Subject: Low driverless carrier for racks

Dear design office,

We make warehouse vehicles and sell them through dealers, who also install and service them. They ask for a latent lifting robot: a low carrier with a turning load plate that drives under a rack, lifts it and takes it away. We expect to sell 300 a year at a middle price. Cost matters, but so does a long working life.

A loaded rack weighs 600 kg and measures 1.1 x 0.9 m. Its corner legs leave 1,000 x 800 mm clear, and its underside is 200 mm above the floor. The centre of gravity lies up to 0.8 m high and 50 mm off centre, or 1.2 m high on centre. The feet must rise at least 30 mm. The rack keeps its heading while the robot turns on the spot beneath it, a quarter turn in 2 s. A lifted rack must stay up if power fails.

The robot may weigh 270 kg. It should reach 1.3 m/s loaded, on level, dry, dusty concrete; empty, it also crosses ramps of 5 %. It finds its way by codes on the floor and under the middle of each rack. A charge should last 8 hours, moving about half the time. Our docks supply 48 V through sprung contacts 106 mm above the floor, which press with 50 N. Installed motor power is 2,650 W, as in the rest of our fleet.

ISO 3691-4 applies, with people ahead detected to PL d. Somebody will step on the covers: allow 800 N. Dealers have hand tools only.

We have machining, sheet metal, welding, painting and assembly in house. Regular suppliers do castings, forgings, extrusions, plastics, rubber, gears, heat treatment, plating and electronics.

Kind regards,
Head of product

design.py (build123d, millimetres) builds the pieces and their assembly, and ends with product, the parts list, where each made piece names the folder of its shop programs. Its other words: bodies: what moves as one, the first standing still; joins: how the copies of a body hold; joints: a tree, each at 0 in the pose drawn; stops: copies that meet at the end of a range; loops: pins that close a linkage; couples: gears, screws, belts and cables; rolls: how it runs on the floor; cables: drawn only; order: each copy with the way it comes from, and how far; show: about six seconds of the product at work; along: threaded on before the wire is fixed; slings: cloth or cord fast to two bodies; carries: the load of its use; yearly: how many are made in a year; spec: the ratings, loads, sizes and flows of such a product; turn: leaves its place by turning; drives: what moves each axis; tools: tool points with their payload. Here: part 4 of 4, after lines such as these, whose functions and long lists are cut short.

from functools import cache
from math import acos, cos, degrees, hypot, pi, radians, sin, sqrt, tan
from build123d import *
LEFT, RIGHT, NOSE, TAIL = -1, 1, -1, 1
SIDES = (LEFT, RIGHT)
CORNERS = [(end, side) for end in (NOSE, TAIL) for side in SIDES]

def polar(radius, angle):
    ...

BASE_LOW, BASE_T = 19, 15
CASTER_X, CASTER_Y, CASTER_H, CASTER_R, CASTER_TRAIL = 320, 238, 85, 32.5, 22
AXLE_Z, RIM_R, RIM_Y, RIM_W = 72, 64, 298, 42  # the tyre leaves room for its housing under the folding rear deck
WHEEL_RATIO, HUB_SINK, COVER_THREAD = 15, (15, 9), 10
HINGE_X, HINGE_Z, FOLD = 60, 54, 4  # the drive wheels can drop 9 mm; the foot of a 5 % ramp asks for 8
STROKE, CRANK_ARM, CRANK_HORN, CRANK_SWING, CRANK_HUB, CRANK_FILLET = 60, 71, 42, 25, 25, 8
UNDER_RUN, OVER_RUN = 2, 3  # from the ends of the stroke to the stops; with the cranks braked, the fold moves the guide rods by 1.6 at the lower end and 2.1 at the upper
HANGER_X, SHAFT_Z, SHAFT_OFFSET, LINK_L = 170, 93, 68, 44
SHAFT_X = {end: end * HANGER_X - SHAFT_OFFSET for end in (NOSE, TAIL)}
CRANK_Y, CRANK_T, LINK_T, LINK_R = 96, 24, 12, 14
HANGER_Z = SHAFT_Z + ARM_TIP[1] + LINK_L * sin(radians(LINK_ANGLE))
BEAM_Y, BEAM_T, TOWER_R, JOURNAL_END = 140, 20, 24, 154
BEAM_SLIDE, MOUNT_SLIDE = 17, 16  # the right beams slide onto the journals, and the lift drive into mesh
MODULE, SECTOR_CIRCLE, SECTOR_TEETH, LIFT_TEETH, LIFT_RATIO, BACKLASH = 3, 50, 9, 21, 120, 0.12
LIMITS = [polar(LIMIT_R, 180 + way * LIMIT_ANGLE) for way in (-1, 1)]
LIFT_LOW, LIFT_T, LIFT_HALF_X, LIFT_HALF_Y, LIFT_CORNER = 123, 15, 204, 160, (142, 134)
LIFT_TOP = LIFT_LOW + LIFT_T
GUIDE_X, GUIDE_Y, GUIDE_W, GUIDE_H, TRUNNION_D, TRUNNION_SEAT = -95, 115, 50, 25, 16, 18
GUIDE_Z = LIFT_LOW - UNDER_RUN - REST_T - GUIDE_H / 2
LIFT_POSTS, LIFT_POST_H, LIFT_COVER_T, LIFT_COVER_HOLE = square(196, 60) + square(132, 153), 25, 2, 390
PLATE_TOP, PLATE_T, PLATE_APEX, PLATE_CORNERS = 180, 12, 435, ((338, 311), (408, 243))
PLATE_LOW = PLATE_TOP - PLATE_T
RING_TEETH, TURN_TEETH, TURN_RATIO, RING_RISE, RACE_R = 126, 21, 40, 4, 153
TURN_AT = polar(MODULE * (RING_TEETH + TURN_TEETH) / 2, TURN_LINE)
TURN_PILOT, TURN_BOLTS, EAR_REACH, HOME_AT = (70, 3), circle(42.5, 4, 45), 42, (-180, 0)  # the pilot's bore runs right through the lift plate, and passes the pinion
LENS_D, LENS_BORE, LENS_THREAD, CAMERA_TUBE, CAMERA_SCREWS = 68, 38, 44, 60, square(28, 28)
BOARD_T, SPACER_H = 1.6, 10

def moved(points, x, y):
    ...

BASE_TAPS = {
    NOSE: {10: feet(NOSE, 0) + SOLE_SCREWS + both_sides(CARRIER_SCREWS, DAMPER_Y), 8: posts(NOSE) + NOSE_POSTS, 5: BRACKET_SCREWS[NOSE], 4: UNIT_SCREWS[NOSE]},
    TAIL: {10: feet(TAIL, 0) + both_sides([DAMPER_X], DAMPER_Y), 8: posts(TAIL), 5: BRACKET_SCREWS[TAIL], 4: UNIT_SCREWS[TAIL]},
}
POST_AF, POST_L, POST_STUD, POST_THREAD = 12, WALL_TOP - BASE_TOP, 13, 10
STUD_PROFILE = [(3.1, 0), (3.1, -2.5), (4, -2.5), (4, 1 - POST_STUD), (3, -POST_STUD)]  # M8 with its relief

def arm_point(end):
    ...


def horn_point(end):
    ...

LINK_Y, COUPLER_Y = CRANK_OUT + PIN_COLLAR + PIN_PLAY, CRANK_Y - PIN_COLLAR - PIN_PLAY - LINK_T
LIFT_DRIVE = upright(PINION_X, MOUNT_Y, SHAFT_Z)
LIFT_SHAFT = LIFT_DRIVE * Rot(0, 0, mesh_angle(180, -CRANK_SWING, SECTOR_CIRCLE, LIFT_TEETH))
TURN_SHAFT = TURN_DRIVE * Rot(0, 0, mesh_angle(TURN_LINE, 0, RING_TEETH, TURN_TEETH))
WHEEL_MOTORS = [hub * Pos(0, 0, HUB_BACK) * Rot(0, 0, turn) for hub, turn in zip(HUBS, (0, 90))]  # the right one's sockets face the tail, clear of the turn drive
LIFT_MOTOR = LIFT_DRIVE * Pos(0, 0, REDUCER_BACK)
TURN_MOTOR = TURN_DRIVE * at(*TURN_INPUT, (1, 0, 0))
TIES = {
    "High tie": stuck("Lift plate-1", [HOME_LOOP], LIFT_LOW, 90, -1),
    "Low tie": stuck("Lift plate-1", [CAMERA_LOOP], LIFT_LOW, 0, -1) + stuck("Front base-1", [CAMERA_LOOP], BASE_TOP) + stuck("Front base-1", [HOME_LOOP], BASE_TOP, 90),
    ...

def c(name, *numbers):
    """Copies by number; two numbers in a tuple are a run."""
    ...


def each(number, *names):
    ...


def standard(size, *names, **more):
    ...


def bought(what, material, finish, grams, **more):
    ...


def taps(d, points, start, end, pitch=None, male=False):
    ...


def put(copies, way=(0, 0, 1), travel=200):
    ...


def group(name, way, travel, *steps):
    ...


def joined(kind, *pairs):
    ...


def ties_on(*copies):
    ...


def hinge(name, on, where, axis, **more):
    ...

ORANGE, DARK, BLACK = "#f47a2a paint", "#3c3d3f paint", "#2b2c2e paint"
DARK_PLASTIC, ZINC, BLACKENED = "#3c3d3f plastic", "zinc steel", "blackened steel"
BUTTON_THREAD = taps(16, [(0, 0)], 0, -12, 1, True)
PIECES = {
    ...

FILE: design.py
    "Push button": bought("lit push button 16 mm, 24 V 3 A, with a keyed socket (reset at the nose, on and off at the tail)", "stainless steel 304", "stainless steel", 18, threads=BUTTON_THREAD),
    "Brake release button": bought("push button 12 mm, 24 V 2 A", "stainless steel 304", "#6a6b6d paint", 9, threads=taps(12, [(0, 0)], 0, -10, 0.75, True)),
    "Button nut": bought("panel nut M16 x 1", "brass", "nickel", 2.7, threads=taps(16, [(0, 0)], 0, 3, 1)),
    "Release nut": bought("panel nut M12 x 0.75", "brass", "nickel", 1.3, threads=taps(12, [(0, 0)], 0, 3, 0.75)),
    **{name: bought(f"hexagon spacer M3 x {h}, male and female", "brass", "brass", grams, threads=taps(3, [(0, 0)], 0, -6, male=True) + taps(3, [(0, 0)], h, h - 7))
       for name, h, grams in (("Board spacer", SPACER_H, 2), ("Cover spacer", LIFT_POST_H, 5))},

    # Every screw is of class 8.8 or better, and goes in with medium threadlocker.
    **standard("ISO4762 M10x90", "Damper screw"), **standard("ISO4762 M10x60", "Arm screw"), **standard("ISO4762 M10x40", "Foot screw"),
    **standard("ISO4762 M10x25", "Mount screw", "Sole screw"), **standard("ISO4762 M8x30", "Ring screw"), **standard("ISO4762 M6x25", "Lock screw"),
    **standard("ISO4762 M8x25", "Hub screw"), **standard("ISO4762 M6x16", "Wheel screw"), **standard("ISO4762 M5x12", "Bracket screw"),
    **standard("ISO4762 M4x20", "Rack camera screw"), **standard("ISO4762 M4x12", "Unit screw"), **standard("ISO4762 M4x8", "Floor camera screw", "Contact screw"),
    **standard("ISO4762 M3x8", "Obstacle sensor screw"), **standard("ISO4762 M3x6", "Board screw"),
    **standard("ISO10642 M12x30", "Rod screw", "Lift screw"), **standard("ISO10642 M8x20", "Stop screw", "Pinion screw"), **standard("ISO10642 M3x16", "Hub cap screw", finish=DARK),
    **standard("ISO10642 M8x25", "Hanger screw"), **standard("ISO10642 M8x16", "Caster screw"), **standard("ISO10642 M6x25", "Turn drive screw"),
    **standard("ISO10642 M3x8", "Scanner screw", "Tray screw", "Lift cover screw"), **standard("ISO10642 M3x6", "Panel screw"),
    **standard("ISO10642 M4x12", "Cover screw", finish=BLACKENED), **standard("ISO10642 M3x6", "Strip screw", finish=BLACKENED),
    **standard("ISO7380 M8x20", "Plate screw", finish=BLACKENED), **standard("ISO7380 M5x12", "Keeper screw"), **standard("ISO7380 M4x8", "Housing screw"),
    **standard("ISO7380 M4x12", "Shell screw", finish=BLACKENED), **standard("ISO7380 M4x8", "Deck screw", finish=ORANGE),
    **standard("ISO2338 8x24", "Base dowel"), **standard("ISO2338 6x16", "Ring dowel"), **standard("ISO2338 5x16", "Plate dowel"),
    **standard("STUD M3x8", "Arch stud", finish=DARK), **standard("ISO7089 M3", "Arch washer"), **standard("ISO4032 M3", "Arch nut"),
    **standard("ISO4035 M8x1", "Sensor nut"), **standard("DIN6799 12", "Link clip"), **standard("CLINCH M4", "Clinch nut"), **standard("CLINCH M3", "Small clinch nut"),
}
PIECES["Lens ring"]["threads"] = taps(LENS_THREAD, [(0, 0)], -2, -9, 1, True)
PIECES["Nose post"]["threads"] = taps(8, [(0, 0)], STUD_PROFILE[1][1], -POST_STUD, male=True)
PIECES["Deck post"]["threads"] = PIECES["Nose post"]["threads"] + taps(4, [(0, 0)], POST_L, POST_L - POST_THREAD)
PIECES["Lift plate"]["threads"] = taps(8, [HOME_AT], LIFT_T, 0, 1)
PIECES["Left beam"]["threads"] = taps(8, moved(LIMITS, SHAFT_X[NOSE], SHAFT_Z), BEAM_T, 0, 1)
for name, end in (("Front base", NOSE), ("Rear base", TAIL)):
    PIECES[name]["threads"] = taps(8, BASE_TAPS[end][8], BASE_T, 0)

NAMED = {LEFT: "left", RIGHT: "right"}
PLACES = [f"{'front' if end == NOSE else 'rear'} {NAMED[side]}" for end, side in CORNERS]
MOTOR_CASE = ("motor stator", "motor brake", "motor encoder")
LIFT_PARTS = each(1, "Lift reducer", "Lift reducer output", "Lift motor rotor", *(f"Lift {part}" for part in MOTOR_CASE))
TURN_PARTS = each(1, "Turn reducer", "Turn reducer output", "Turn motor rotor", *(f"Turn {part}" for part in MOTOR_CASE))
CRANKS = ["Sector crank-1", *c("Crank", (1, 3))]
BELLOWS = each(1, "Front bellows", "Rear bellows")


def wheel_unit(k):
    parts = each(k, "Wheel reducer", "Wheel reducer output", "Wheel lip seal", "Wheel motor rotor", *(f"Wheel {part}" for part in MOTOR_CASE))
    return parts + c("Wheel bearing outer ring", 2 * k - 1, 2 * k) + c("Wheel bearing inner ring", 2 * k - 1, 2 * k)


def shaft_body(k):
    a, b = 2 * k - 1, 2 * k
    return c("Lift shaft", k) + CRANKS[a - 1:b] + c("Crank key", a, b) + c("Shaft spacer", a, b) + c("Link pin", a, b, a + 4, b + 4) + c("Link clip", a, b, a + 4, b + 4)


BODIES = {
    "front frame": ["Front base-1"],
    "rear frame": [
        *each(1, "Rear base", "Rear skirt", "Rear wall", "Rear deck", "Battery", "Battery tray", "Battery strap", "Charge bracket", "Charging contacts", "Main contactor", "Main fuse", "Converter", "Speaker", "Power board", "Cable duct", "Rear bellows"),
        *[copy for k in (3, 4) for copy in each(k, "Caster pot", "Pot lid", "Caster shim", "Caster plate", "Shaft bush", "Deck post", "Deck screw", "Light bar", "Button nut")],
        *each(2, "Safety edge", "Lead bush", "Corner panel", "Mirrored panel", "Stop button", "Push button"),
        *[copy for k in (1, 2) for copy in each(k, "Rear beam", "Damper post", "Damper cap", "Damper screw", "Contact screw", "Clinch nut")],
        *c("Caster screw", (9, 16)), *c("Base dowel", 6, 7), *c("Diamond pin", 6, 7), *c("Foot screw", (7, 12)), *c("Hinge bush", (1, 4)), *c("Cushion", (1, 4)), *c("Tray screw", (1, 4)), *c("Battery pad", (1, 4)), *c("Bracket screw", (9, 14)),
        *c("Unit screw", (9, 12), (17, 20)), *c("Board spacer", (5, 8)), *c("Board screw", (5, 8)), *c("Shell screw", (5, 8)), *c("Panel screw", (5, 8)),
        *c("Rivet nut", (5, 8)), *ties_on("Rear base-1", "Cable duct-1")],
    "guide beam": c("Guide beam") + c("Guide bush", 1, 2) + c("Lift rest", 1, 2),
    "lift": [
        *each(1, "Lift plate", "Turn reducer", *(f"Turn {part}" for part in MOTOR_CASE), "Slewing ring inner", "Home sensor", "Rack camera", "Camera dish", "Lens ring", "Lift cover"), "Sensor nut-3", *ties_on("Lift plate-1"),
        *[copy for k in (1, 2) for copy in each(k, "Guide rod", "Rod washer", "Rod screw", "Stop screw", "Ring dowel")], *c("Cover spacer", (1, 8)), *c("Lift cover screw", (1, 8)),
        *c("Hanger", (1, 4)), *c("Hanger screw", (1, 8)), *c("Hanger pin", (1, 4)), *c("Lock screw", (1, 4)), *c("Turn drive screw", (1, 4)), *c("Ring screw", (1, 12)), *c("Rack camera screw", (1, 4))],
    "turn": each(1, "Load plate", "Slewing ring outer") + c("Plate dowel", 1, 2) + c("Plate screw", (1, 8)),
    "turn pinion": each(1, "Turn pinion", "Turn reducer output", "Turn key", "Pinion washer", "Pinion screw"),
    "turn rotor": c("Turn motor rotor"),
    "front cranks": shaft_body(1),
    "rear cranks": shaft_body(2),
    "lift pinion": each(1, "Lift pinion", "Lift reducer output", "Lift key", "Lift washer", "Lift screw"),
    "lift rotor": c("Lift motor rotor"),
}
X, Y, Z, DOWNWARD, FORWARD, LEFTWARD = (1, 0, 0), (0, 1, 0), (0, 0, 1), (0, 0, -1), (-1, 0, 0), (0, -1, 0)
JOINTS = [
    {**hinge("fold", "front frame", (HINGE_X, 0, HINGE_Z), Y, range=[-FOLD, FOLD], holds_by=["Cushion-1", "Damper arm-1"]), "moves": "rear frame"},
    # The guide beam rocks by a degree and the cranks swing through 50; the links, not a range of their own, set both
    hinge("guide beam", "front frame", (GUIDE_X, 0, GUIDE_Z), Y),
    {"name": "lift", "type": "slide", "on": "guide beam", "moves": "lift", "at": [GUIDE_X, 0, GUIDE_Z], "axis": list(Z), "range": [-UNDER_RUN, STROKE + OVER_RUN]},
    hinge("turn", "lift", (0, 0, PLATE_LOW), Z),
    hinge("turn pinion", "lift", (*TURN_AT, LIFT_TOP), Z),
    hinge("turn rotor", "lift", TURN_MOTOR.position, X),
    hinge("front cranks", "front frame", (SHAFT_X[NOSE], 0, SHAFT_Z), LEFTWARD),
    hinge("rear cranks", "rear frame", (SHAFT_X[TAIL], 0, SHAFT_Z), LEFTWARD),
    hinge("lift pinion", "front frame", LIFT_DRIVE.position, LEFTWARD),
    hinge("lift rotor", "front frame", LIFT_MOTOR.position, LEFTWARD),
]
LOOPS = []
COUPLES = [
    {"follows": "lift pinion", "drive": "front cranks", "ratio": -SECTOR_CIRCLE / LIFT_TEETH, "between": ["Lift pinion-1", "Sector crank-1"]},
    {"follows": "lift rotor", "drive": "lift pinion", "ratio": LIFT_RATIO, "between": ["Lift motor rotor-1", "Lift reducer output-1"], "unit": True},
    {"follows": "turn pinion", "drive": "turn", "ratio": -RING_TEETH / TURN_TEETH, "between": ["Turn pinion-1", "Slewing ring outer-1"]},
    {"follows": "turn rotor", "drive": "turn pinion", "ratio": TURN_RATIO, "between": ["Turn motor rotor-1", "Turn reducer output-1"], "unit": True},
]
for k, side in enumerate(SIDES, 1):
    wheel, rotor, tie_bar = (f"{NAMED[side]} {part}" for part in ("wheel", "rotor", "coupling link"))
    BODIES[wheel] = each(k, "Wheel rim", "Tyre", "Wheel reducer output", "Wheel dowel", "Hub cap", "Wheel cover") + c("Wheel bearing inner ring", 2 * k - 1, 2 * k) + c("Wheel screw", (6 * k - 5, 6 * k)) + c("Cover screw", (6 * k - 5, 6 * k)) + c("Hub cap screw", (3 * k - 2, 3 * k))
    BODIES[rotor] = c("Wheel motor rotor", k)
    BODIES[tie_bar] = c("Coupling link", k) + c("Link bush", 8 + k, 10 + k)
    y = side * (COUPLER_Y + LINK_T / 2)
    JOINTS += [hinge(wheel, "front frame", (0, side * (RIM_Y + RIM_W / 2), AXLE_Z), LEFTWARD), hinge(rotor, "front frame", WHEEL_MOTORS[k - 1].position, LEFTWARD),
               hinge(tie_bar, "front cranks", (horn_point(NOSE)[0], y, horn_point(NOSE)[1]), LEFTWARD)]
    LOOPS.append({"between": [tie_bar, "rear cranks"], "at": [horn_point(TAIL)[0], y, horn_point(TAIL)[1]], "axis": list(Y)})
    COUPLES.append({"follows": rotor, "drive": wheel, "ratio": WHEEL_RATIO, "between": each(k, "Wheel motor rotor", "Wheel reducer output"), "unit": True})
for k, (place, (end, side)) in enumerate(zip(PLACES, CORNERS), 1):
    half, x, y = place.split()[0], end * CASTER_X, side * CASTER_Y
    BODIES[f"{place} swivel"], BODIES[f"{place} caster"], BODIES[f"{place} link"] = c("Caster fork", k), c("Caster wheels", k), c("Upper link", k) + c("Link bush", k, k + 4)
    JOINTS += [hinge(f"{place} swivel", f"{half} frame", (x, y, 73), Z), hinge(f"{place} caster", f"{place} swivel", (x + CASTER_TRAIL, y, CASTER_R), LEFTWARD),
               hinge(f"{place} link", f"{half} cranks", (arm_point(end)[0], side * (LINK_Y + LINK_T / 2), arm_point(end)[1]), LEFTWARD)]
    LOOPS.append({"between": [f"{place} link", "lift"], "at": [end * HANGER_X, side * (LINK_Y + LINK_T / 2), HANGER_Z], "axis": list(Y)})

# MIG fillets on the frames; TIG seams, ground flush and rounded, on the shells. The cut edges of skirts and shells are broken 0.3 by hand, in the flat.
# The light bars cover the corner panels' screws, and peel off; so do the bellows' hems.
# Bought bushes, dowels and clinch parts are drawn at their holes' sizes, without the oversize that they are sold with
JOINS = [
    *joined("weld", (each(1, "Front skirt", "Base plug", "Camera shroud") + c("Caster pot", 1, 2) + c("Hinge lug", (1, 4)), c("Front base")), (c("Rear skirt") + c("Caster pot", 3, 4), c("Rear base")), (c("Pot lid", (1, 4)), c("Caster pot", (1, 4))),
            (each(1, "Front deck", "Slot liner", "Brow"), c("Front wall")), (each(1, "Brow", "Slot liner"), c("Slot roof")), (each(1, "Brow", "Slot liner"), c("Front deck")), (c("Rear deck"), c("Rear wall")),
            (each(1, "Mount sole", "Mount gusset"), c("Drive mount")), (c("Mount gusset"), c("Mount sole")), (c("Wheel hood", 1, 2), c("Housing wall", 1, 2))),
    *joined("press", (c("Base dowel", (1, 5)) + c("Diamond pin", (1, 5)) + c("Blanking plug", 1, 2), c("Front base")), (c("Base dowel", 6, 7) + c("Diamond pin", 6, 7), c("Rear base")), (c("Hinge bush", (1, 4)), c("Rear beam", 1, 1, 2, 2)),
            (c("Shaft bush", (1, 4)), each(1, "Left beam", "Right beam") + c("Rear beam", 1, 2)), (c("Trunnion bush", 1, 2), each(1, "Left beam", "Right beam")), (c("Guide bush", 1, 2), c("Guide beam")),
            (c("Link bush", (1, 12)), c("Upper link", (1, 4), (1, 4)) + c("Coupling link", 1, 2, 1, 2)), (c("Link pin", (1, 8)), CRANKS + CRANKS), (CRANKS, c("Lift shaft", 1, 1, 2, 2)),
            (each(1, "Lift pinion", "Turn pinion"), each(1, "Lift reducer output", "Turn reducer output")), (c("Guide rod", 1, 2), c("Lift plate")),
            (c("Wheel dowel", 1, 2), c("Wheel rim", 1, 2)), (c("Ring dowel", 1, 2), c("Slewing ring inner")), (c("Plate dowel", 1, 2), c("Slewing ring outer")), (c("Arch stud", (1, 6)), c("Wheel arch", 1, 1, 1, 2, 2, 2)),
            (c("Lead bush", 1, 2), each(1, "Front skirt", "Rear skirt")), (c("Clinch nut", 1, 2), c("Charge bracket")), (c("Small clinch nut", 1, 2), c("Scanner bracket")), (c("Small clinch nut", (3, 5)), c("Front deck"))),
    *joined("crimp", (c("Rivet nut", (1, 4)), c("Front skirt")), (c("Rivet nut", (5, 8)), c("Rear skirt"))),
    *joined("overmould", (c("Tyre", 1, 2), c("Wheel rim", 1, 2))),
    *joined("glue", (c("Safety edge", 1, 2), each(1, "Front skirt", "Rear skirt")), (c("Display") + c("Sensor pocket", 1, 2), c("Front wall")), (c("Corner sensor", 1, 2), c("Sensor pocket", 1, 2)),
            (c("Antenna"), c("Nose strip")), (c("Battery pad", 1, 2), c("Battery tray")), (c("Battery pad", 3, 4), c("Battery strap")), (c("Lift rest", 1, 2), c("Guide beam")),
            (BELLOWS, c("Lift cover")), (BELLOWS, each(1, "Front deck", "Rear deck")), (c("Cable duct", 1, 1), c("Rear beam", 1, 2)),
            *[(c(name, (1, len(places))), [copy for copy, _ in places]) for name, places in TIES.items()], (c("Light bar", (1, 4)), ["Corner panel-1", *c("Mirrored panel", 1, 2), "Corner panel-2"])),
    *joined("snap", (c("Link clip", (1, 8)), c("Link pin", (1, 8))), (c("Grommet"), c("Slot liner"))),
]

OUT = {1: LEFTWARD, 2: Y}  # away from the middle, for the left and the right copy
IN = {1: Y, 2: LEFTWARD}


ONTO_JOURNAL, INWARD = [0, BEAM_SLIDE, 0], {s: [0, 16.5 * way[1], 0] for s, way in IN.items()}


def slid(name, slide, *steps):
    """A group that is lowered beside its place, and slid into it."""
    return [{"group": name, "steps": list(steps)}, {"put": [f"@{name}"], "path": [slide, [0, 0, 200]]}]


def pins(*numbers):
    return c("Base dowel", *numbers) + c("Diamond pin", *numbers)


def frame_steps(half, a, b, way):
    return [put(c(f"{half} base")), put(c("Caster pot", a, b)), put(c("Pot lid", a, b)), *([put(c("Base plug")), put(c("Camera shroud")), *(put(c("Hinge lug", k)) for k in (1, 3, 2, 4))] if half == "Front" else []), put(c(f"{half} skirt"), way, 500),
            put(c("Rivet nut", 2 * a - 1, 2 * a), LEFTWARD, 20), put(c("Rivet nut", 2 * b - 1, 2 * b), Y, 20), put(c("Lead bush", b // 2), Y, 8), put(c("Caster shim", a, b), DOWNWARD, 100),
            *[put(each(k, "Caster plate", "Caster fork", "Caster wheels"), DOWNWARD, 100) for k in (a, b)], put(c("Caster screw", (4 * a - 3, 4 * b)), travel=30), put(ties_on(f"{half} base-1"))]


def shaft_steps(k):
    """A lift shaft with its cranks and upper links, slid into the left beam."""
    steps = [put(c("Lift shaft", k)), put(c("Crank key", 2 * k - 1, 2 * k), (*polar(1, CRANK_SWING)[:1], 0, -polar(1, CRANK_SWING)[1]), 20)]
    for s, n in ((1, 2 * k - 1), (2, 2 * k)):
        steps += group(f"crank {n}", OUT[s], 100, put([CRANKS[n - 1]]), put(c("Link pin", n), OUT[s], 40), put(c("Link pin", n + 4), IN[s], 40))
        steps += group(f"link {n}", OUT[s], 70, put(c("Upper link", n)), put(c("Link bush", n, n + 4), OUT[s], 20))
        steps += [put(c("Link clip", n), FORWARD if s == 1 else X, 25), put(c("Shaft spacer", n), OUT[s], 60)]
    return slid(f"shaft {k}", ONTO_JOURNAL, *steps)

def pivot_steps(s):
    return [put(c("Pivot pin", s), OUT[s], 60), put(c("Pin keeper", s), travel=30), put(c("Keeper screw", 2 * s - 1, 2 * s), OUT[s], 20)]


def front_beam_steps(name, s):
    return [put(c(name)), put(c("Shaft bush", s), IN[s], 30), put(c("Trunnion bush", s), IN[s], 30)]


def rear_beam_steps(s):
    return [put(c("Rear beam", s)), put(c("Hinge bush", 2 * s - 1), OUT[s], 20), put(c("Hinge bush", 2 * s), IN[s], 20), put(c("Shaft bush", 2 + s), IN[s], 30)]


def coupler(s):
    return c("Coupling link", s) + c("Link bush", 8 + s, 10 + s)


def coupler_steps(s):
    name = f"coupling link {s}"
    return [{"group": name, "steps": [put(coupler(s)[:1]), put(coupler(s)[1:], IN[s], 20)]}, {"put": [f"@{name}"], "path": [INWARD[s], [60, 0, 0], [0, 0, 120]]}]


def wheel_steps(s):
    return [*group(f"wheel drive {s}", Z, 150, put(c("Wheel carrier", s)), put(wheel_unit(s), IN[s], 80), put(c("Hub screw", (4 * s - 3, 4 * s)), OUT[s], 30)),
            put(c("Foot screw", 11 + 2 * s, 12 + 2 * s), travel=50), put(c("Damper post", s)), put(c("Cushion", s)), put(c("Damper arm", s)), put(c("Arm screw", 2 * s - 1, 2 * s), travel=60),
            put(c("Cushion", s + 2)), put(c("Damper cap", s)), put(c("Damper screw", s), travel=90),
            *group(f"housing {s}", OUT[s], 70, put(c("Housing wall", s)), put(c("Wheel hood", s), OUT[s], 20)), put(c("Housing screw", (4 * s - 3, 4 * s)), OUT[s], 20),
            *group(f"wheel {s}", OUT[s], 70, put(c("Wheel rim", s)), {"put": c("Tyre", s), "in_place": "poured"}, put(c("Wheel dowel", s), OUT[s], 30)), put(c("Wheel screw", (6 * s - 5, 6 * s)), OUT[s], 40),
            put(c("Hub cap", s), OUT[s], 20), put(c("Hub cap screw", (3 * s - 2, 3 * s)), OUT[s], 30), put(c("Wheel cover", s), OUT[s], 20), put(c("Cover screw", (6 * s - 5, 6 * s)), OUT[s], 20)]


def panel_steps(k, panel, button):
    """The leads of button and light bar are drawn out of the open corner by their slack, and plugged in there."""
    end, side = CORNERS[k - 1]
    way = (end, side, 0)
    return [*group(f"panel {k}", way, 60, put([panel]), put([button], way, 40), put(c("Button nut", k), (-end, -side, 0), 40)), put(c("Panel screw", 2 * k - 1, 2 * k), way, 20), put(c("Light bar", k), way, 20)]


def arch_steps(s):
    studs = (3 * s - 2, 3 * s)
    return [*group(f"arch {s}", OUT[s], 20, put(c("Wheel arch", s)), put(c("Arch stud", studs), OUT[s], 20), put(c("Arch washer", studs), IN[s], 20)), put(c("Arch nut", studs), IN[s], 20)]


# Frames and shells are welded, machined and coated before their nuts and bushes go in; here that is one run of steps
# The drive mount and the wheel housings likewise. Both pinions go on warm. The dowels of wheel rims and slewing ring are pressed in on the bench, each against the back of its own ring.
# Each beam stands on its own pair of pins; where it is slid into place, they are driven from below. The coupling links lie aside while the rear frame is pushed into the forks.
ORDER = [
    *frame_steps("Front", 1, 2, FORWARD), put(pins(1, 4, 5), travel=30),
    *group("left beam", Z, 150, *front_beam_steps("Left beam", 1), put(c("Limit sensor", 1, 2), LEFTWARD, 50), put(c("Sensor nut", 1, 2), Y, 30)), put(c("Foot screw", (1, 3)), travel=50),
    *shaft_steps(1), *coupler_steps(1), *coupler_steps(2),
    *slid("guide", ONTO_JOURNAL, put(c("Guide beam")), put(c("Guide bush", 1, 2), travel=40), put(c("Lift rest", 1, 2), travel=20)),
    *slid("right beam", ONTO_JOURNAL, *front_beam_steps("Right beam", 2)), put(pins(2), DOWNWARD, 30), put(c("Foot screw", (4, 6)), travel=50),
    {"group": "rear frame", "steps": [
        *frame_steps("Rear", 3, 4, X), put(pins(6), travel=30), *group("rear left beam", Z, 150, *rear_beam_steps(1)), put(c("Foot screw", (7, 9)), travel=50),
        *shaft_steps(2), *slid("rear right beam", ONTO_JOURNAL, *rear_beam_steps(2)), put(pins(7), DOWNWARD, 30), put(c("Foot screw", (10, 12)), travel=50)]},
    {**put(["@rear frame"], X, 150), "aside": {copy: INWARD[s] for s in IN for copy in coupler(s)}},
    *pivot_steps(1), *pivot_steps(2), put(c("Link clip", 5, 7), FORWARD, 25), put(c("Link clip", 6, 8), X, 25),
    *slid("lift drive", [-MOUNT_SLIDE, 0, 0], put(c("Mount sole")), put(c("Drive mount")), put(c("Mount gusset")), put(LIFT_PARTS, Y, 100), put(c("Mount screw", (1, 4)), LEFTWARD, 40),
          put(c("Lift key"), LIFT_SHAFT.x_axis.direction, 15), put(c("Lift pinion"), LEFTWARD, 80), put(c("Lift washer"), LEFTWARD, 20), put(c("Lift screw"), LEFTWARD, 40)),
    put(pins(3), DOWNWARD, 30), put(c("Sole screw", (1, 4)), travel=100),
    *wheel_steps(1), *wheel_steps(2),
    *group("floor camera", Z, 120, put(c("Camera bridge")), put(c("Floor camera"), DOWNWARD, 80), put(c("Floor camera screw", (1, 4)), travel=20)),
    *group("scanner", Z, 150, put(c("Scanner bracket")), put(c("Small clinch nut", 1, 2), X, 10), put(c("Laser scanner")), put(c("Scanner screw", (1, 4)), DOWNWARD, 20), put(c("Obstacle sensor"), FORWARD, 30), put(c("Obstacle sensor screw", 1, 2), FORWARD, 20)),
    *group("charging contacts", Z, 150, put(c("Charge bracket")), put(c("Clinch nut", 1, 2), FORWARD, 10), put(c("Charging contacts"), X, 30), put(c("Contact screw", 1, 2), X, 20)),
    put(c("Bracket screw", (1, 8), 13, 14), travel=120),
    put(c("Brake release button"), LEFTWARD, 30), put(c("Release nut"), Y, 30),
    put(c("Servo drive", 1, 2) + each(1, "Main contactor", "Main fuse", "Navigation computer", "Safety relay", "Converter", "Speaker")), put(c("Unit screw", (1, 20)), travel=20),
    put(c("Board spacer", (1, 8)), travel=20), put(each(1, "Control board", "Power board")), put(c("Board screw", (1, 8)), travel=20),
    put(c("Battery tray")), put(c("Tray screw", (1, 4)), travel=20), put(c("Battery pad", 1, 2), travel=30), put(c("Cable duct")), put(ties_on("Cable duct-1", "Wheel carrier-1", "Wheel carrier-2")),
    *group("lift plate", Z, 200, put(c("Lift plate")), put(c("Guide rod", 1, 2), DOWNWARD, 20), put(c("Rod screw", 1, 2), travel=40), put(c("Hanger", (1, 4)), DOWNWARD, 20), put(c("Hanger screw", (1, 8)), travel=40),
           *group("turn drive", DOWNWARD, 80, put(TURN_PARTS), put(c("Turn key"), TURN_SHAFT.x_axis.direction, 15), put(c("Turn pinion"), travel=50),
                  put(c("Pinion washer"), travel=20), put(c("Pinion screw"), travel=30)), put(c("Turn drive screw", (1, 4)), travel=30),
           put(c("Rack camera"), DOWNWARD, 60), put(c("Rack camera screw", (1, 4)), travel=30),
           put(c("Home sensor"), DOWNWARD, 50), put(c("Sensor nut", 3), DOWNWARD, 40),
           put(c("Cover spacer", (1, 8)), travel=20), put(ties_on("Lift plate-1")[:2], DOWNWARD, 40), put(ties_on("Lift plate-1")[2:], travel=20)),
    *[{"put": c("Hanger pin", s, s + 2), "path": [[0, 36 * way[1], 0], [0, 0, 60]]} for s, way in OUT.items()], put(c("Lock screw", (1, 4)), travel=40),
    put(c("Rod washer", 1, 2), DOWNWARD, 30), put(c("Stop screw", 1, 2), DOWNWARD, 30), put(c("Blanking plug", 1, 2), DOWNWARD, 15),
    *group("slewing ring", Z, 60, put(each(1, "Slewing ring inner", "Slewing ring outer")), put(c("Ring dowel", 1, 2), DOWNWARD, 20), put(c("Plate dowel", 1, 2), travel=20)),
    put(c("Ring screw", (1, 12)), travel=50), put(c("Camera dish"), travel=40), put(c("Lens ring"), travel=40),
    put(c("Battery")), *group("battery strap", Z, 200, put(c("Battery strap")), put(c("Battery pad", 3, 4), DOWNWARD, 80)), put(c("Bracket screw", (9, 12)), travel=20),
    put(c("Safety edge", 1), FORWARD, 450), put(c("Safety edge", 2), X, 450), put(c("Deck post", (1, 4))), put(c("Nose post", 1, 2)),
    *group("rear shell", Z, 150, put(c("Rear wall")), put(c("Rear deck"), travel=20)),
    *group("front shell", Z, 150, put(c("Front wall")), put(c("Slot liner"), X, 100), put(c("Brow"), travel=30), put(c("Slot roof"), travel=30),
           *group("front deck", Z, 20, put(c("Front deck")), put(c("Small clinch nut", (3, 5)), DOWNWARD, 10)), put(c("Grommet"), X, 10), put(c("Display"), LEFTWARD, 30), *arch_steps(1), *arch_steps(2),
           *[step for s in (1, 2) for step in group(f"pocket {s}", (1, *IN[s][1:]), 60, put(c("Sensor pocket", s)), put(c("Corner sensor", s), FORWARD, 70))],
           *group("nose strip", Z, 40, put(c("Nose strip")), put(c("Antenna"), DOWNWARD, 30)), put(c("Strip screw", (1, 3)), travel=20)),
    put(c("Shell screw", 1, 2, 5, 6), LEFTWARD, 20), put(c("Shell screw", 3, 4, 7, 8), Y, 20), put(c("Deck screw", (1, 4)), travel=20),
    *panel_steps(1, "Corner panel-1", "Stop button-1"), *panel_steps(2, "Mirrored panel-1", "Push button-1"), *panel_steps(3, "Mirrored panel-2", "Push button-2"), *panel_steps(4, "Corner panel-2", "Stop button-2"),
    *group("lift cover", Z, 60, put(c("Lift cover")), *[put([half], DOWNWARD, 20) for half in BELLOWS]), put(c("Lift cover screw", (1, 8)), travel=20),
    put(c("Load plate"), travel=40), put(c("Plate screw", (1, 8)), travel=30),
]

FRONT, REAR, LIFTED = "front frame", "rear frame", "lift"


def cable(d, colour, *runs):
    """A cable along the corners of its runs, bent at 3.3 diameters. Where the body changes it hangs free between two ties:
    through the axis of the fold, or in a rolling loop, which is drawn as it lies with the lift down."""
    through, radius = [], 3.3 * d
    for body, *corners in runs:
        points = [Vector(corner) for corner in corners]
        ways = [(b - a).normalized() for a, b in zip(points, points[1:])]
        marks = [(points[0], ways[0])]
        for corner, u, v in zip(points[1:], ways, ways[1:]):
            turn, inward = u.get_angle(v), (v - u * u.dot(v)).normalized()
            start, steps = corner - u * radius * tan(radians(turn / 2)), round(turn / 30 + 0.4)
            for across, along in (polar(1, turn * k / steps) for k in range(steps + 1)):
                point = start + (u * along + inward * (1 - across)) * radius
                if (point - marks[-1][0]).length > 0.1:
                    marks.append((point, u * across + inward * along))
        marks.append((points[-1], ways[-1]))
        through += [[body, [round(v, 3) for v in point], [round(v, 4) for v in way]] for point, way in marks]
    return {"d": d, "finish": f"{colour} plastic", "through": through}


# Rails
#   48 V, 65 A at rated power and 105 A at the wheels' peak: battery (70 A, 120 A peak) with its breaker, main fuse 80 A and contactor (both poles) on 16 mm2; from there a pair of 10 mm2 to each servo drive.
#   48 V, 40 A: charging contacts to the battery's charge port, which its BMS switches.
#   24 V, 8 A: converter, from the battery's fused auxiliary port, to the power board, and on by the trunk (two cores of 1 mm2 a pole) to the control board. It stays on at a stop.
#     Each branch has a self-resetting fuse: each drive 1.5 A, computer 2 A, safety relay 1 A, and the sensors and lights of each board 1 A.
#   3.3 V, 0.5 A: a regulator on each board, for its controller and CAN, and for the inertial unit.
#   The button at the tail switches the whole battery on and off, by the power board and the battery's bus cable; the breaker beside the charging contacts isolates it.
# Drives
#   Left servo drive: left wheel and lift. Right servo drive: right wheel and plate turn. Each axis gives 20 A, 60 A peak, and 24 V for its brake;
#   the orange cable has the three phases, earth and the brake pair, the green one the encoder. A grey cable brings 24 V, CAN, STO1, STO2, HALT and the STO feedback pair.
#   The brake release button reaches the two wheel axes only: the release inputs of lift and turn are tied to ground, so a raised rack stays up.
# Stop circuit (yellow), two channels
#   Both stop buttons, both safety edges, the scanner's fields and the reset button go to the safety relay; those at the tail by the power board and the safety trunk, the reset by the control board.
#   The relay reads speed and direction of both wheels from their encoders' sin/cos tracks, which the drives pass on. By these it picks the scanner's field, from 0.2 m at 0.3 m/s to 1.4 m at full speed,
#   and stops the robot if it reverses faster than 0.1 m/s: from there it stands within 9 mm, inside the tail edge's 14.5. It reverses only onto its charger; elsewhere it turns on the spot.
#   Stop category 1: HALT falls at once and the motors brake (1.3 s from full speed, loaded); 1.5 s later STO1, STO2 and the contactor's coil fall, and the brakes close at standstill.
#   The relay resets only if the contactor's mirror contact (safety trunk) and both drives' STO feedback contacts (control board) have closed.
# Inputs and outputs
#   Control board: both lift limits, home and obstacle sensors, reset and brake release buttons, front lights. Power board: rear lights, speaker, battery CAN.
#   Computer: scanner, both cameras and display (blue, data and 24 V), corner sensors, antenna. There is no fan.
# Ways
#   No cable crosses the linkage: the trunks lie tied on the floor between the coupling links, and what changes sides at the tail lies in the duct.
#   The loops to the lift are 207 (turn motor), 190 (rack camera) and 150 (home sensor) long, between ties that part to 153, 140 and 126: no bend gets tighter than it is drawn.
#   The front shell's four leads are plugged into the computer through the deck's opening, before the lift cover goes on. Each corner button's lead has a hairpin of slack.
#   Ties are drawn at the fold, at the loops and through the lift; the others, and the plugs on the cables' ends, are left out
CABLES = [
    # 48 V
    cable(8, "red", (REAR, (262, 141, 116), (262, 208, 116), (218, 252, 116), (218, 284, 84), (218, 284, 64))),  # battery plus
    cable(8, "red", (REAR, (218, 252, 64), (218, 252, 84), (218, 230, 106), (196, 230, 128), (142, 230, 128), (142, 230, 94))),  # fuse
    cable(8, "black", (REAR, (238, 141, 116), (238, 170, 116), (238, 198, 144), (158, 198, 144), (158, 230, 112), (158, 230, 94))),  # battery minus
    cable(6, "red", (REAR, (138, 202, 94), (138, 202, 118), (102, 166, 118), (102, 166, 40), (102, 238, 40), (60, 238, 40), (60, 238, 62)),
          (FRONT, (60, 238, 80), (60, 238, 131), (60, 278, 131), (-102, 278, 131), (-116, 292, 131), (-146, 292, 131), (-146, 292, 78))),  # right drive plus
    cable(6, "black", (REAR, (154, 202, 94), (154, 202, 118), (126, 174, 118), (110, 174, 102), (110, 174, 40), (110, 246, 40), (68, 246, 40), (68, 246, 62)),
          (FRONT, (68, 246, 80), (68, 246, 131), (68, 286, 131), (-98, 286, 131), (-132, 320, 131), (-160, 292, 131), (-160, 292, 78))),  # right drive minus
    cable(6, "red", (REAR, (146, 202, 94), (146, 202, 110), (146, 218, 126), (170, 218, 150), (202, 218, 118), (202, 178, 78), (202, -192, 78), (156, -192, 78), (140, -176, 78), (102, -176, 40), (102, -238, 40), (60, -238, 40), (60, -238, 62)),
          (FRONT, (60, -238, 80), (60, -238, 131), (60, -278, 131), (-77, -278, 131), (-104, -278, 104), (-136, -246, 104), (-136, -246, 78))),  # left drive plus
    cable(6, "black", (REAR, (162, 202, 94), (162, 202, 118), (210, 202, 118), (210, 202, 78), (210, -204, 78), (170, -204, 118), (130, -164, 118), (130, -164, 40), (110, -184, 40), (110, -246, 40), (68, -246, 40), (68, -246, 62)),
          (FRONT, (68, -246, 80), (68, -246, 131), (68, -286, 131), (-83, -286, 131), (-110, -286, 104), (-150, -246, 104), (-150, -246, 78))),  # left drive minus
    cable(5.5, "red", (REAR, (480, 28, 118), (480, 40, 118), (446, 74, 118), (446, 94, 138), (446, 152, 138), (432, 166, 138), (410, 166, 116), (410, 141, 116))),  # charge plus
    cable(5.5, "black", (REAR, (480, 28, 94), (480, 52, 94), (456, 52, 118), (456, 68, 134), (456, 166, 134), (426, 166, 104), (426, 141, 104))),  # charge minus
    cable(6, "black", (REAR, (258, -141, 112), (258, -158, 112), (246, -170, 112), (246, -218, 112), (272, -218, 112))),  # converter in
    # 24 V and CAN
    cable(6, "black", (REAR, (272, -250, 112), (228, -250, 112), (228, -212, 74), (228, -212, 46))),  # converter out
    cable(4, "grey", (REAR, (238, -141, 110), (238, -156, 110), (238, -180, 86), (216, -180, 64), (216, -180, 46))),  # battery bus
    cable(7, "grey", (REAR, (137, -228, 46), (137, -228, 72), (155, -228, 90), (203, -180, 90), (203, 50, 90), (168, 50, 90), (128, 50, 40), (108, 50, 40)),
          (FRONT, (62, 50, 54), (44, 50, 54), (30, 50, 40), (-344, 50, 40), (-376, 18, 40), (-396, 18, 60), (-396, 42, 84), (-396, 76, 84), (-396, 76, 46))),  # trunk
    cable(7, "grey", (FRONT, (-396, 102, 46), (-396, 102, 70), (-396, 28, 144), (-396, -142, 144), (-396, -162, 124), (-366, -192, 124), (-244, -192, 124), (-214, -222, 124), (-214, -222, 78))),  # left drive
    cable(7, "grey", (FRONT, (-396, 130, 46), (-396, 130, 70), (-396, 170, 110), (-268, 170, 110), (-268, 262, 110), (-214, 316, 110), (-214, 316, 78))),  # right drive
    cable(5, "grey", (FRONT, (-440, 64, 46), (-440, 64, 74), (-402, 64, 112), (-402, -210, 112), (-368, -210, 112))),  # computer
    # Motors with their brakes, and encoders
    cable(11, "orange", (FRONT, (-18, -224, 119), (-140, -224, 119), (-140, -224, 78))),  # left wheel motor
    cable(5, "green", (FRONT, (-18, -208, 119), (-76, -208, 119), (-90, -208, 105), (-110, -228, 105), (-140, -198, 105), (-140, -198, 78))),  # left wheel encoder
    cable(11, "orange", (FRONT, (48, 226, 90), (48, 226, 138), (6, 268, 138), (-104, 268, 138), (-140, 268, 102), (-140, 268, 78))),  # right wheel motor
    cable(5, "green", (FRONT, (48, 210, 90), (48, 210, 128), (-10, 268, 128), (-96, 268, 128), (-122, 268, 102), (-146, 292, 102), (-170, 268, 102), (-170, 268, 78))),  # right wheel encoder
    cable(11, "orange", (FRONT, (-362, 60, 140), (-408, 60, 140), (-408, -152, 140), (-362, -198, 140), (-234, -198, 140), (-196, -198, 102), (-196, -198, 78))),  # lift motor
    cable(5, "green", (FRONT, (-362, 78, 140), (-382, 78, 140), (-404, 78, 118), (-404, -152, 118), (-372, -184, 118), (-210, -184, 118), (-196, -198, 118), (-176, -198, 98), (-176, -198, 78))),  # lift encoder
    cable(8, "orange", (LIFTED, (-187, 196, 122), (-216, 196, 122), (-238, 196, 144), (-282, 196, 144), (-282, 52, 144), (-282, 52, 110)),
          (FRONT, (-282, 52, 88), (-282, 52, 54), (-282, 170, 54), (-254, 198, 54), (-254, 198, 112), (-254, 248, 112), (-210, 292, 112), (-210, 292, 78))),  # turn motor
    cable(5, "green", (LIFTED, (-187, 212, 122), (-216, 212, 122), (-238, 212, 144), (-290, 212, 144), (-290, 52, 144), (-290, 52, 110)),
          (FRONT, (-290, 52, 88), (-290, 52, 54), (-290, 176, 54), (-266, 176, 78), (-266, 200, 102), (-266, 216, 102), (-214, 268, 102), (-214, 268, 78))),  # turn encoder
    # Stop circuit
    cable(7, "yellow", (REAR, (137, -200, 46), (137, -200, 70), (175, -200, 108), (211, -164, 108), (211, -146, 90), (211, 58, 90), (168, 58, 90), (128, 58, 40), (108, 58, 40)),
          (FRONT, (62, 58, 54), (44, 58, 54), (30, 58, 40), (-296, 58, 40), (-362, 124, 40), (-398, 124, 76), (-398, 164, 116), (-398, 214, 116), (-368, 214, 116))),  # safety trunk
    cable(5, "yellow", (FRONT, (-368, 228, 116), (-396, 228, 116), (-396, 190, 78), (-396, 156, 78), (-396, 156, 46))),  # relay to control board
    cable(4, "yellow", (REAR, (126, 216, 50), (108, 216, 50), (108, 188, 50), (188, 188, 50), (202, 188, 64), (202, -170, 64), (184, -188, 64), (184, -200, 76), (172, -200, 88), (152, -180, 88), (152, -180, 46))),  # contactor's coil and mirror contact
    cable(4, "yellow", (FRONT, (-360, -314, 80), (-280, -314, 80), (-280, -314, 38), (-348, -314, 38), (-402, -260, 38), (-402, -98, 38), (-402, -98, 74), (-402, 186, 74), (-402, 228, 116), (-378, 252, 116), (-368, 252, 116))),  # front stop
    cable(4, "yellow", (REAR, (360, 314, 80), (280, 314, 80), (280, 314, 38), (354, 314, 38), (354, 314, 70), (292, 314, 70), (208, 230, 70), (208, -204, 70), (208, -204, 98), (184, -180, 98), (184, -180, 46))),  # rear stop
    cable(3, "yellow", (FRONT, (-110, -342, 42), (-110, -162, 42), (-404, -162, 42), (-404, -128, 42), (-404, -86, 84), (-404, 190, 84), (-404, 222, 116), (-404, 236, 116), (-378, 262, 116), (-368, 262, 116))),  # front edge
    cable(3, "yellow", (REAR, (110, -342, 42), (110, -316, 42), (124, -302, 42), (124, -270, 42), (124, -244, 68), (152, -244, 68), (152, -244, 46))),  # rear edge
    cable(4, "yellow", (FRONT, (-436, 29, 80), (-436, 42, 80), (-388, 90, 80), (-388, 204, 80), (-388, 240, 116), (-368, 240, 116))),  # scanner fields
    cable(4, "yellow", (FRONT, (-158, -198, 78), (-158, -198, 110), (-158, -174, 134), (-364, -174, 134), (-384, -154, 134), (-384, -130, 134), (-384, -114, 150), (-384, 221, 150), (-384, 221, 116), (-368, 221, 116))),  # left wheel's speed
    cable(4, "yellow", (FRONT, (-190, 268, 78), (-190, 268, 143), (-212, 246, 143), (-330, 246, 143), (-342, 234, 143), (-384, 234, 143), (-384, 234, 116), (-368, 234, 116))),  # right wheel's speed
    cable(3, "black", (FRONT, (-360, 314, 80), (-280, 314, 80), (-280, 314, 38), (-348, 314, 38), (-458, 204, 38), (-458, 172, 70), (-458, 156, 70), (-458, 156, 46))),  # reset
    # Computer
    cable(5, "blue", (FRONT, (-436, -29, 80), (-436, -42, 80), (-408, -70, 80), (-408, -102, 112), (-408, -224, 112), (-368, -224, 112))),  # scanner data
    cable(4, "blue", (FRONT, (0, 30, 76), (0, 48, 76), (-18, 48, 58), (-32, 34, 58), (-50, 34, 40), (-352, 34, 40), (-378, 8, 40), (-378, -70, 40), (-414, -70, 76), (-414, -106, 112), (-414, -216, 112), (-392, -238, 112), (-368, -238, 112))),  # floor camera
    cable(4, "blue", (LIFTED, (-35, -24, 117), (-56, -24, 117), (-56, -60, 117), (62, -60, 117), (62, -60, 90)),
          (FRONT, (62, -60, 68), (62, -60, 40), (-50, -60, 40), (-136, 26, 40), (-352, 26, 40), (-360, 26, 48), (-390, 26, 48), (-390, 26, 112), (-404, 26, 126), (-404, -220, 126), (-404, -234, 112), (-386, -252, 112), (-368, -252, 112))),  # rack camera
    # The front shell
    cable(4, "blue", (FRONT, (-206, -326, 112), (-206, -300, 112), (-262, -244, 112), (-272, -244, 112))),  # display
    cable(2, "black", (FRONT, (-472, 62, 155), (-472, 62, 144), (-412, 62, 144), (-412, 50, 144), (-412, 44, 150), (-412, -146, 150), (-350, -208, 150), (-330, -208, 130), (-260, -208, 130), (-260, -208, 112), (-272, -208, 112))),  # antenna
    cable(3, "black", (FRONT, (-360, -316, 116), (-310, -316, 116), (-310, -302, 130), (-258, -250, 130), (-258, -232, 112), (-272, -232, 112))),  # left corner sensor
    cable(3, "black", (FRONT, (-360, 316, 116), (-346, 316, 116), (-346, 282, 150), (-406, 222, 150), (-406, -146, 150), (-332, -220, 150), (-258, -220, 150), (-258, -220, 112), (-272, -220, 112))),  # right corner sensor
    # Sensors, buttons and signals
    cable(3, "black", (FRONT, (-284, -161, 108), (-284, -178, 108), (-392, -178, 108), (-408, -178, 124), (-408, 68, 124), (-408, 68, 100), (-438, 68, 70), (-458, 88, 70), (-458, 88, 46))),  # upper limit
    cable(3, "black", (FRONT, (-284, -161, 78), (-284, -176, 78), (-284, -176, 104), (-416, -176, 104), (-416, -104, 104), (-416, -70, 70), (-404, -58, 70), (-404, 50, 70), (-458, 104, 70), (-458, 104, 46))),  # lower limit
    cable(3, "black", (LIFTED, (-180, -4, 103), (-180, -72, 103), (-180, -72, 82)),
          (FRONT, (-180, -72, 62), (-180, -72, 40), (-180, 18, 40), (-314, 18, 40), (-324, 18, 50), (-370, 64, 50), (-390, 64, 70), (-418, 64, 70), (-418, 64, 46))),  # home
    cable(3, "black", (FRONT, (-478, 16, 71), (-478, 16, 56), (-478, 40, 56), (-478, 54, 70), (-458, 74, 70), (-458, 74, 46))),  # obstacle
    cable(3, "black", (REAR, (360, -314, 80), (280, -314, 80), (280, -314, 38), (350, -314, 38), (350, -314, 68), (294, -314, 68), (224, -244, 68), (200, -244, 68), (200, -244, 46))),  # power button
    cable(3, "black", (FRONT, (-200, -322, 52), (-200, -308, 52), (-216, -308, 36), (-226, -318, 36), (-350, -318, 36), (-458, -210, 36), (-458, -66, 36), (-476, -48, 36), (-476, 66, 36), (-476, 100, 70), (-458, 118, 70), (-458, 118, 46))),  # release
    cable(3, "black", (REAR, (290, 220, 108), (240, 220, 108), (202, 220, 70), (202, -200, 70), (188, -200, 84), (168, -180, 84), (168, -180, 46))),  # speaker
    cable(3, "black", (FRONT, (-408, -298, 56), (-396, -286, 56), (-396, -272, 42), (-458, -210, 42), (-458, -66, 42), (-472, -52, 42), (-472, 88, 42), (-472, 116, 70), (-458, 130, 70), (-458, 130, 46))),  # front left light
    cable(3, "black", (FRONT, (-408, 298, 56), (-396, 286, 56), (-396, 270, 40), (-458, 208, 40), (-458, 174, 74), (-458, 142, 74), (-458, 142, 46))),  # front right light
    cable(3, "black", (REAR, (408, -298, 56), (386, -276, 56), (352, -310, 56), (294, -310, 56), (282, -310, 68), (216, -244, 68), (216, -244, 46))),  # rear left light
    cable(3, "black", (REAR, (408, 298, 56), (392, 282, 56), (392, 242, 96), (326, 176, 96), (240, 176, 96), (214, 176, 70), (214, -198, 70), (200, -212, 70), (184, -196, 70), (200, -180, 70), (200, -180, 46))),  # rear right light
]

product = {
    "name": "Latent lifting AGV, 600 kg",
    "yearly": 300,
    "pieces": PIECES,
    "bodies": BODIES,
    "joins": JOINS,
    "joints": JOINTS,
    "loops": LOOPS,
    "couples": COUPLES,
    "stops": [
        {"joint": "lift", "at": -UNDER_RUN, "between": ["Lift plate-1", "Lift rest-1"]},
        {"joint": "lift", "at": STROKE + OVER_RUN, "between": ["Rod washer-1", "Guide beam-1"]},
        {"joint": "fold", "at": -FOLD, "between": ["Damper post-1", "Damper arm-1"]},
        {"joint": "fold", "at": FOLD, "between": ["Damper cap-1", "Damper arm-1"]},
    ],
    "slings": [["Front bellows-1", FRONT, LIFTED], ["Rear bellows-1", REAR, LIFTED]],
    "rolls": {"along": list(FORWARD), "wheels": [["left wheel", "Tyre-1"], ["right wheel", "Tyre-2"]] + [[f"{place} caster", f"Caster wheels-{k}"] for k, place in enumerate(PLACES, 1)]},
    # 2.39 N m (750 W) and 1.27 N m (400 W) at 3000 rpm, through the gearing and its losses. The lift's 8 and 12 kN are 250 and 375 N m at its reducer, the turn's peak 80 N m.
    # With a rack on, it travels only fully raised, and the controller holds each wheel to 38 N m (1.2 m/s2) in starting and braking.
    # The 600 kg may have their centre of gravity 0.8 m above the floor and 50 mm off the axis, or 1.2 m high on it: the front casters then keep 530 N, and stay down even if the brakes (48 N m) fall in.
    "drives": [
        {"joint": "left wheel", "by": each(1, "Wheel motor stator", "Wheel motor rotor"), "rated": 34, "peak": 100, "speed": 1200, "brake": True},
        {"joint": "right wheel", "by": each(2, "Wheel motor stator", "Wheel motor rotor"), "rated": 34, "peak": 100, "speed": 1200, "brake": True},
        {"joint": "lift", "by": each(1, "Lift motor stator", "Lift motor rotor"), "rated": 8000, "peak": 12000, "speed": 60, "brake": True},
        {"joint": "turn", "by": each(1, "Turn motor stator", "Turn motor rotor"), "rated": 240, "peak": 480, "speed": 75, "brake": True},
    ],
    "tools": [{"on": "Load plate-1", "at": [0, 0, PLATE_TOP], "payload_kg": 600}],
    "carries": [{"on": ["Load plate-1"], "newtons": 5900}],
    "cables": CABLES,
    "order": ORDER,
    "show": [
        {"move": {"roll": 400, "fold": 0}, "seconds": 1.2},
        {"move": {"lift": STROKE, "fold": 0}, "seconds": 1.5},
        {"move": {"turn": 90}, "seconds": 1.3},
        {"move": {"roll": 800}, "seconds": 1.2},
        {"move": {"lift": 0, "fold": 0}, "seconds": 1.2},
    ],
    "spec": {"size": [None, 712, None], "grams": 245000, "volts": 48, "watts": 2650, "run_hours": 8},
}
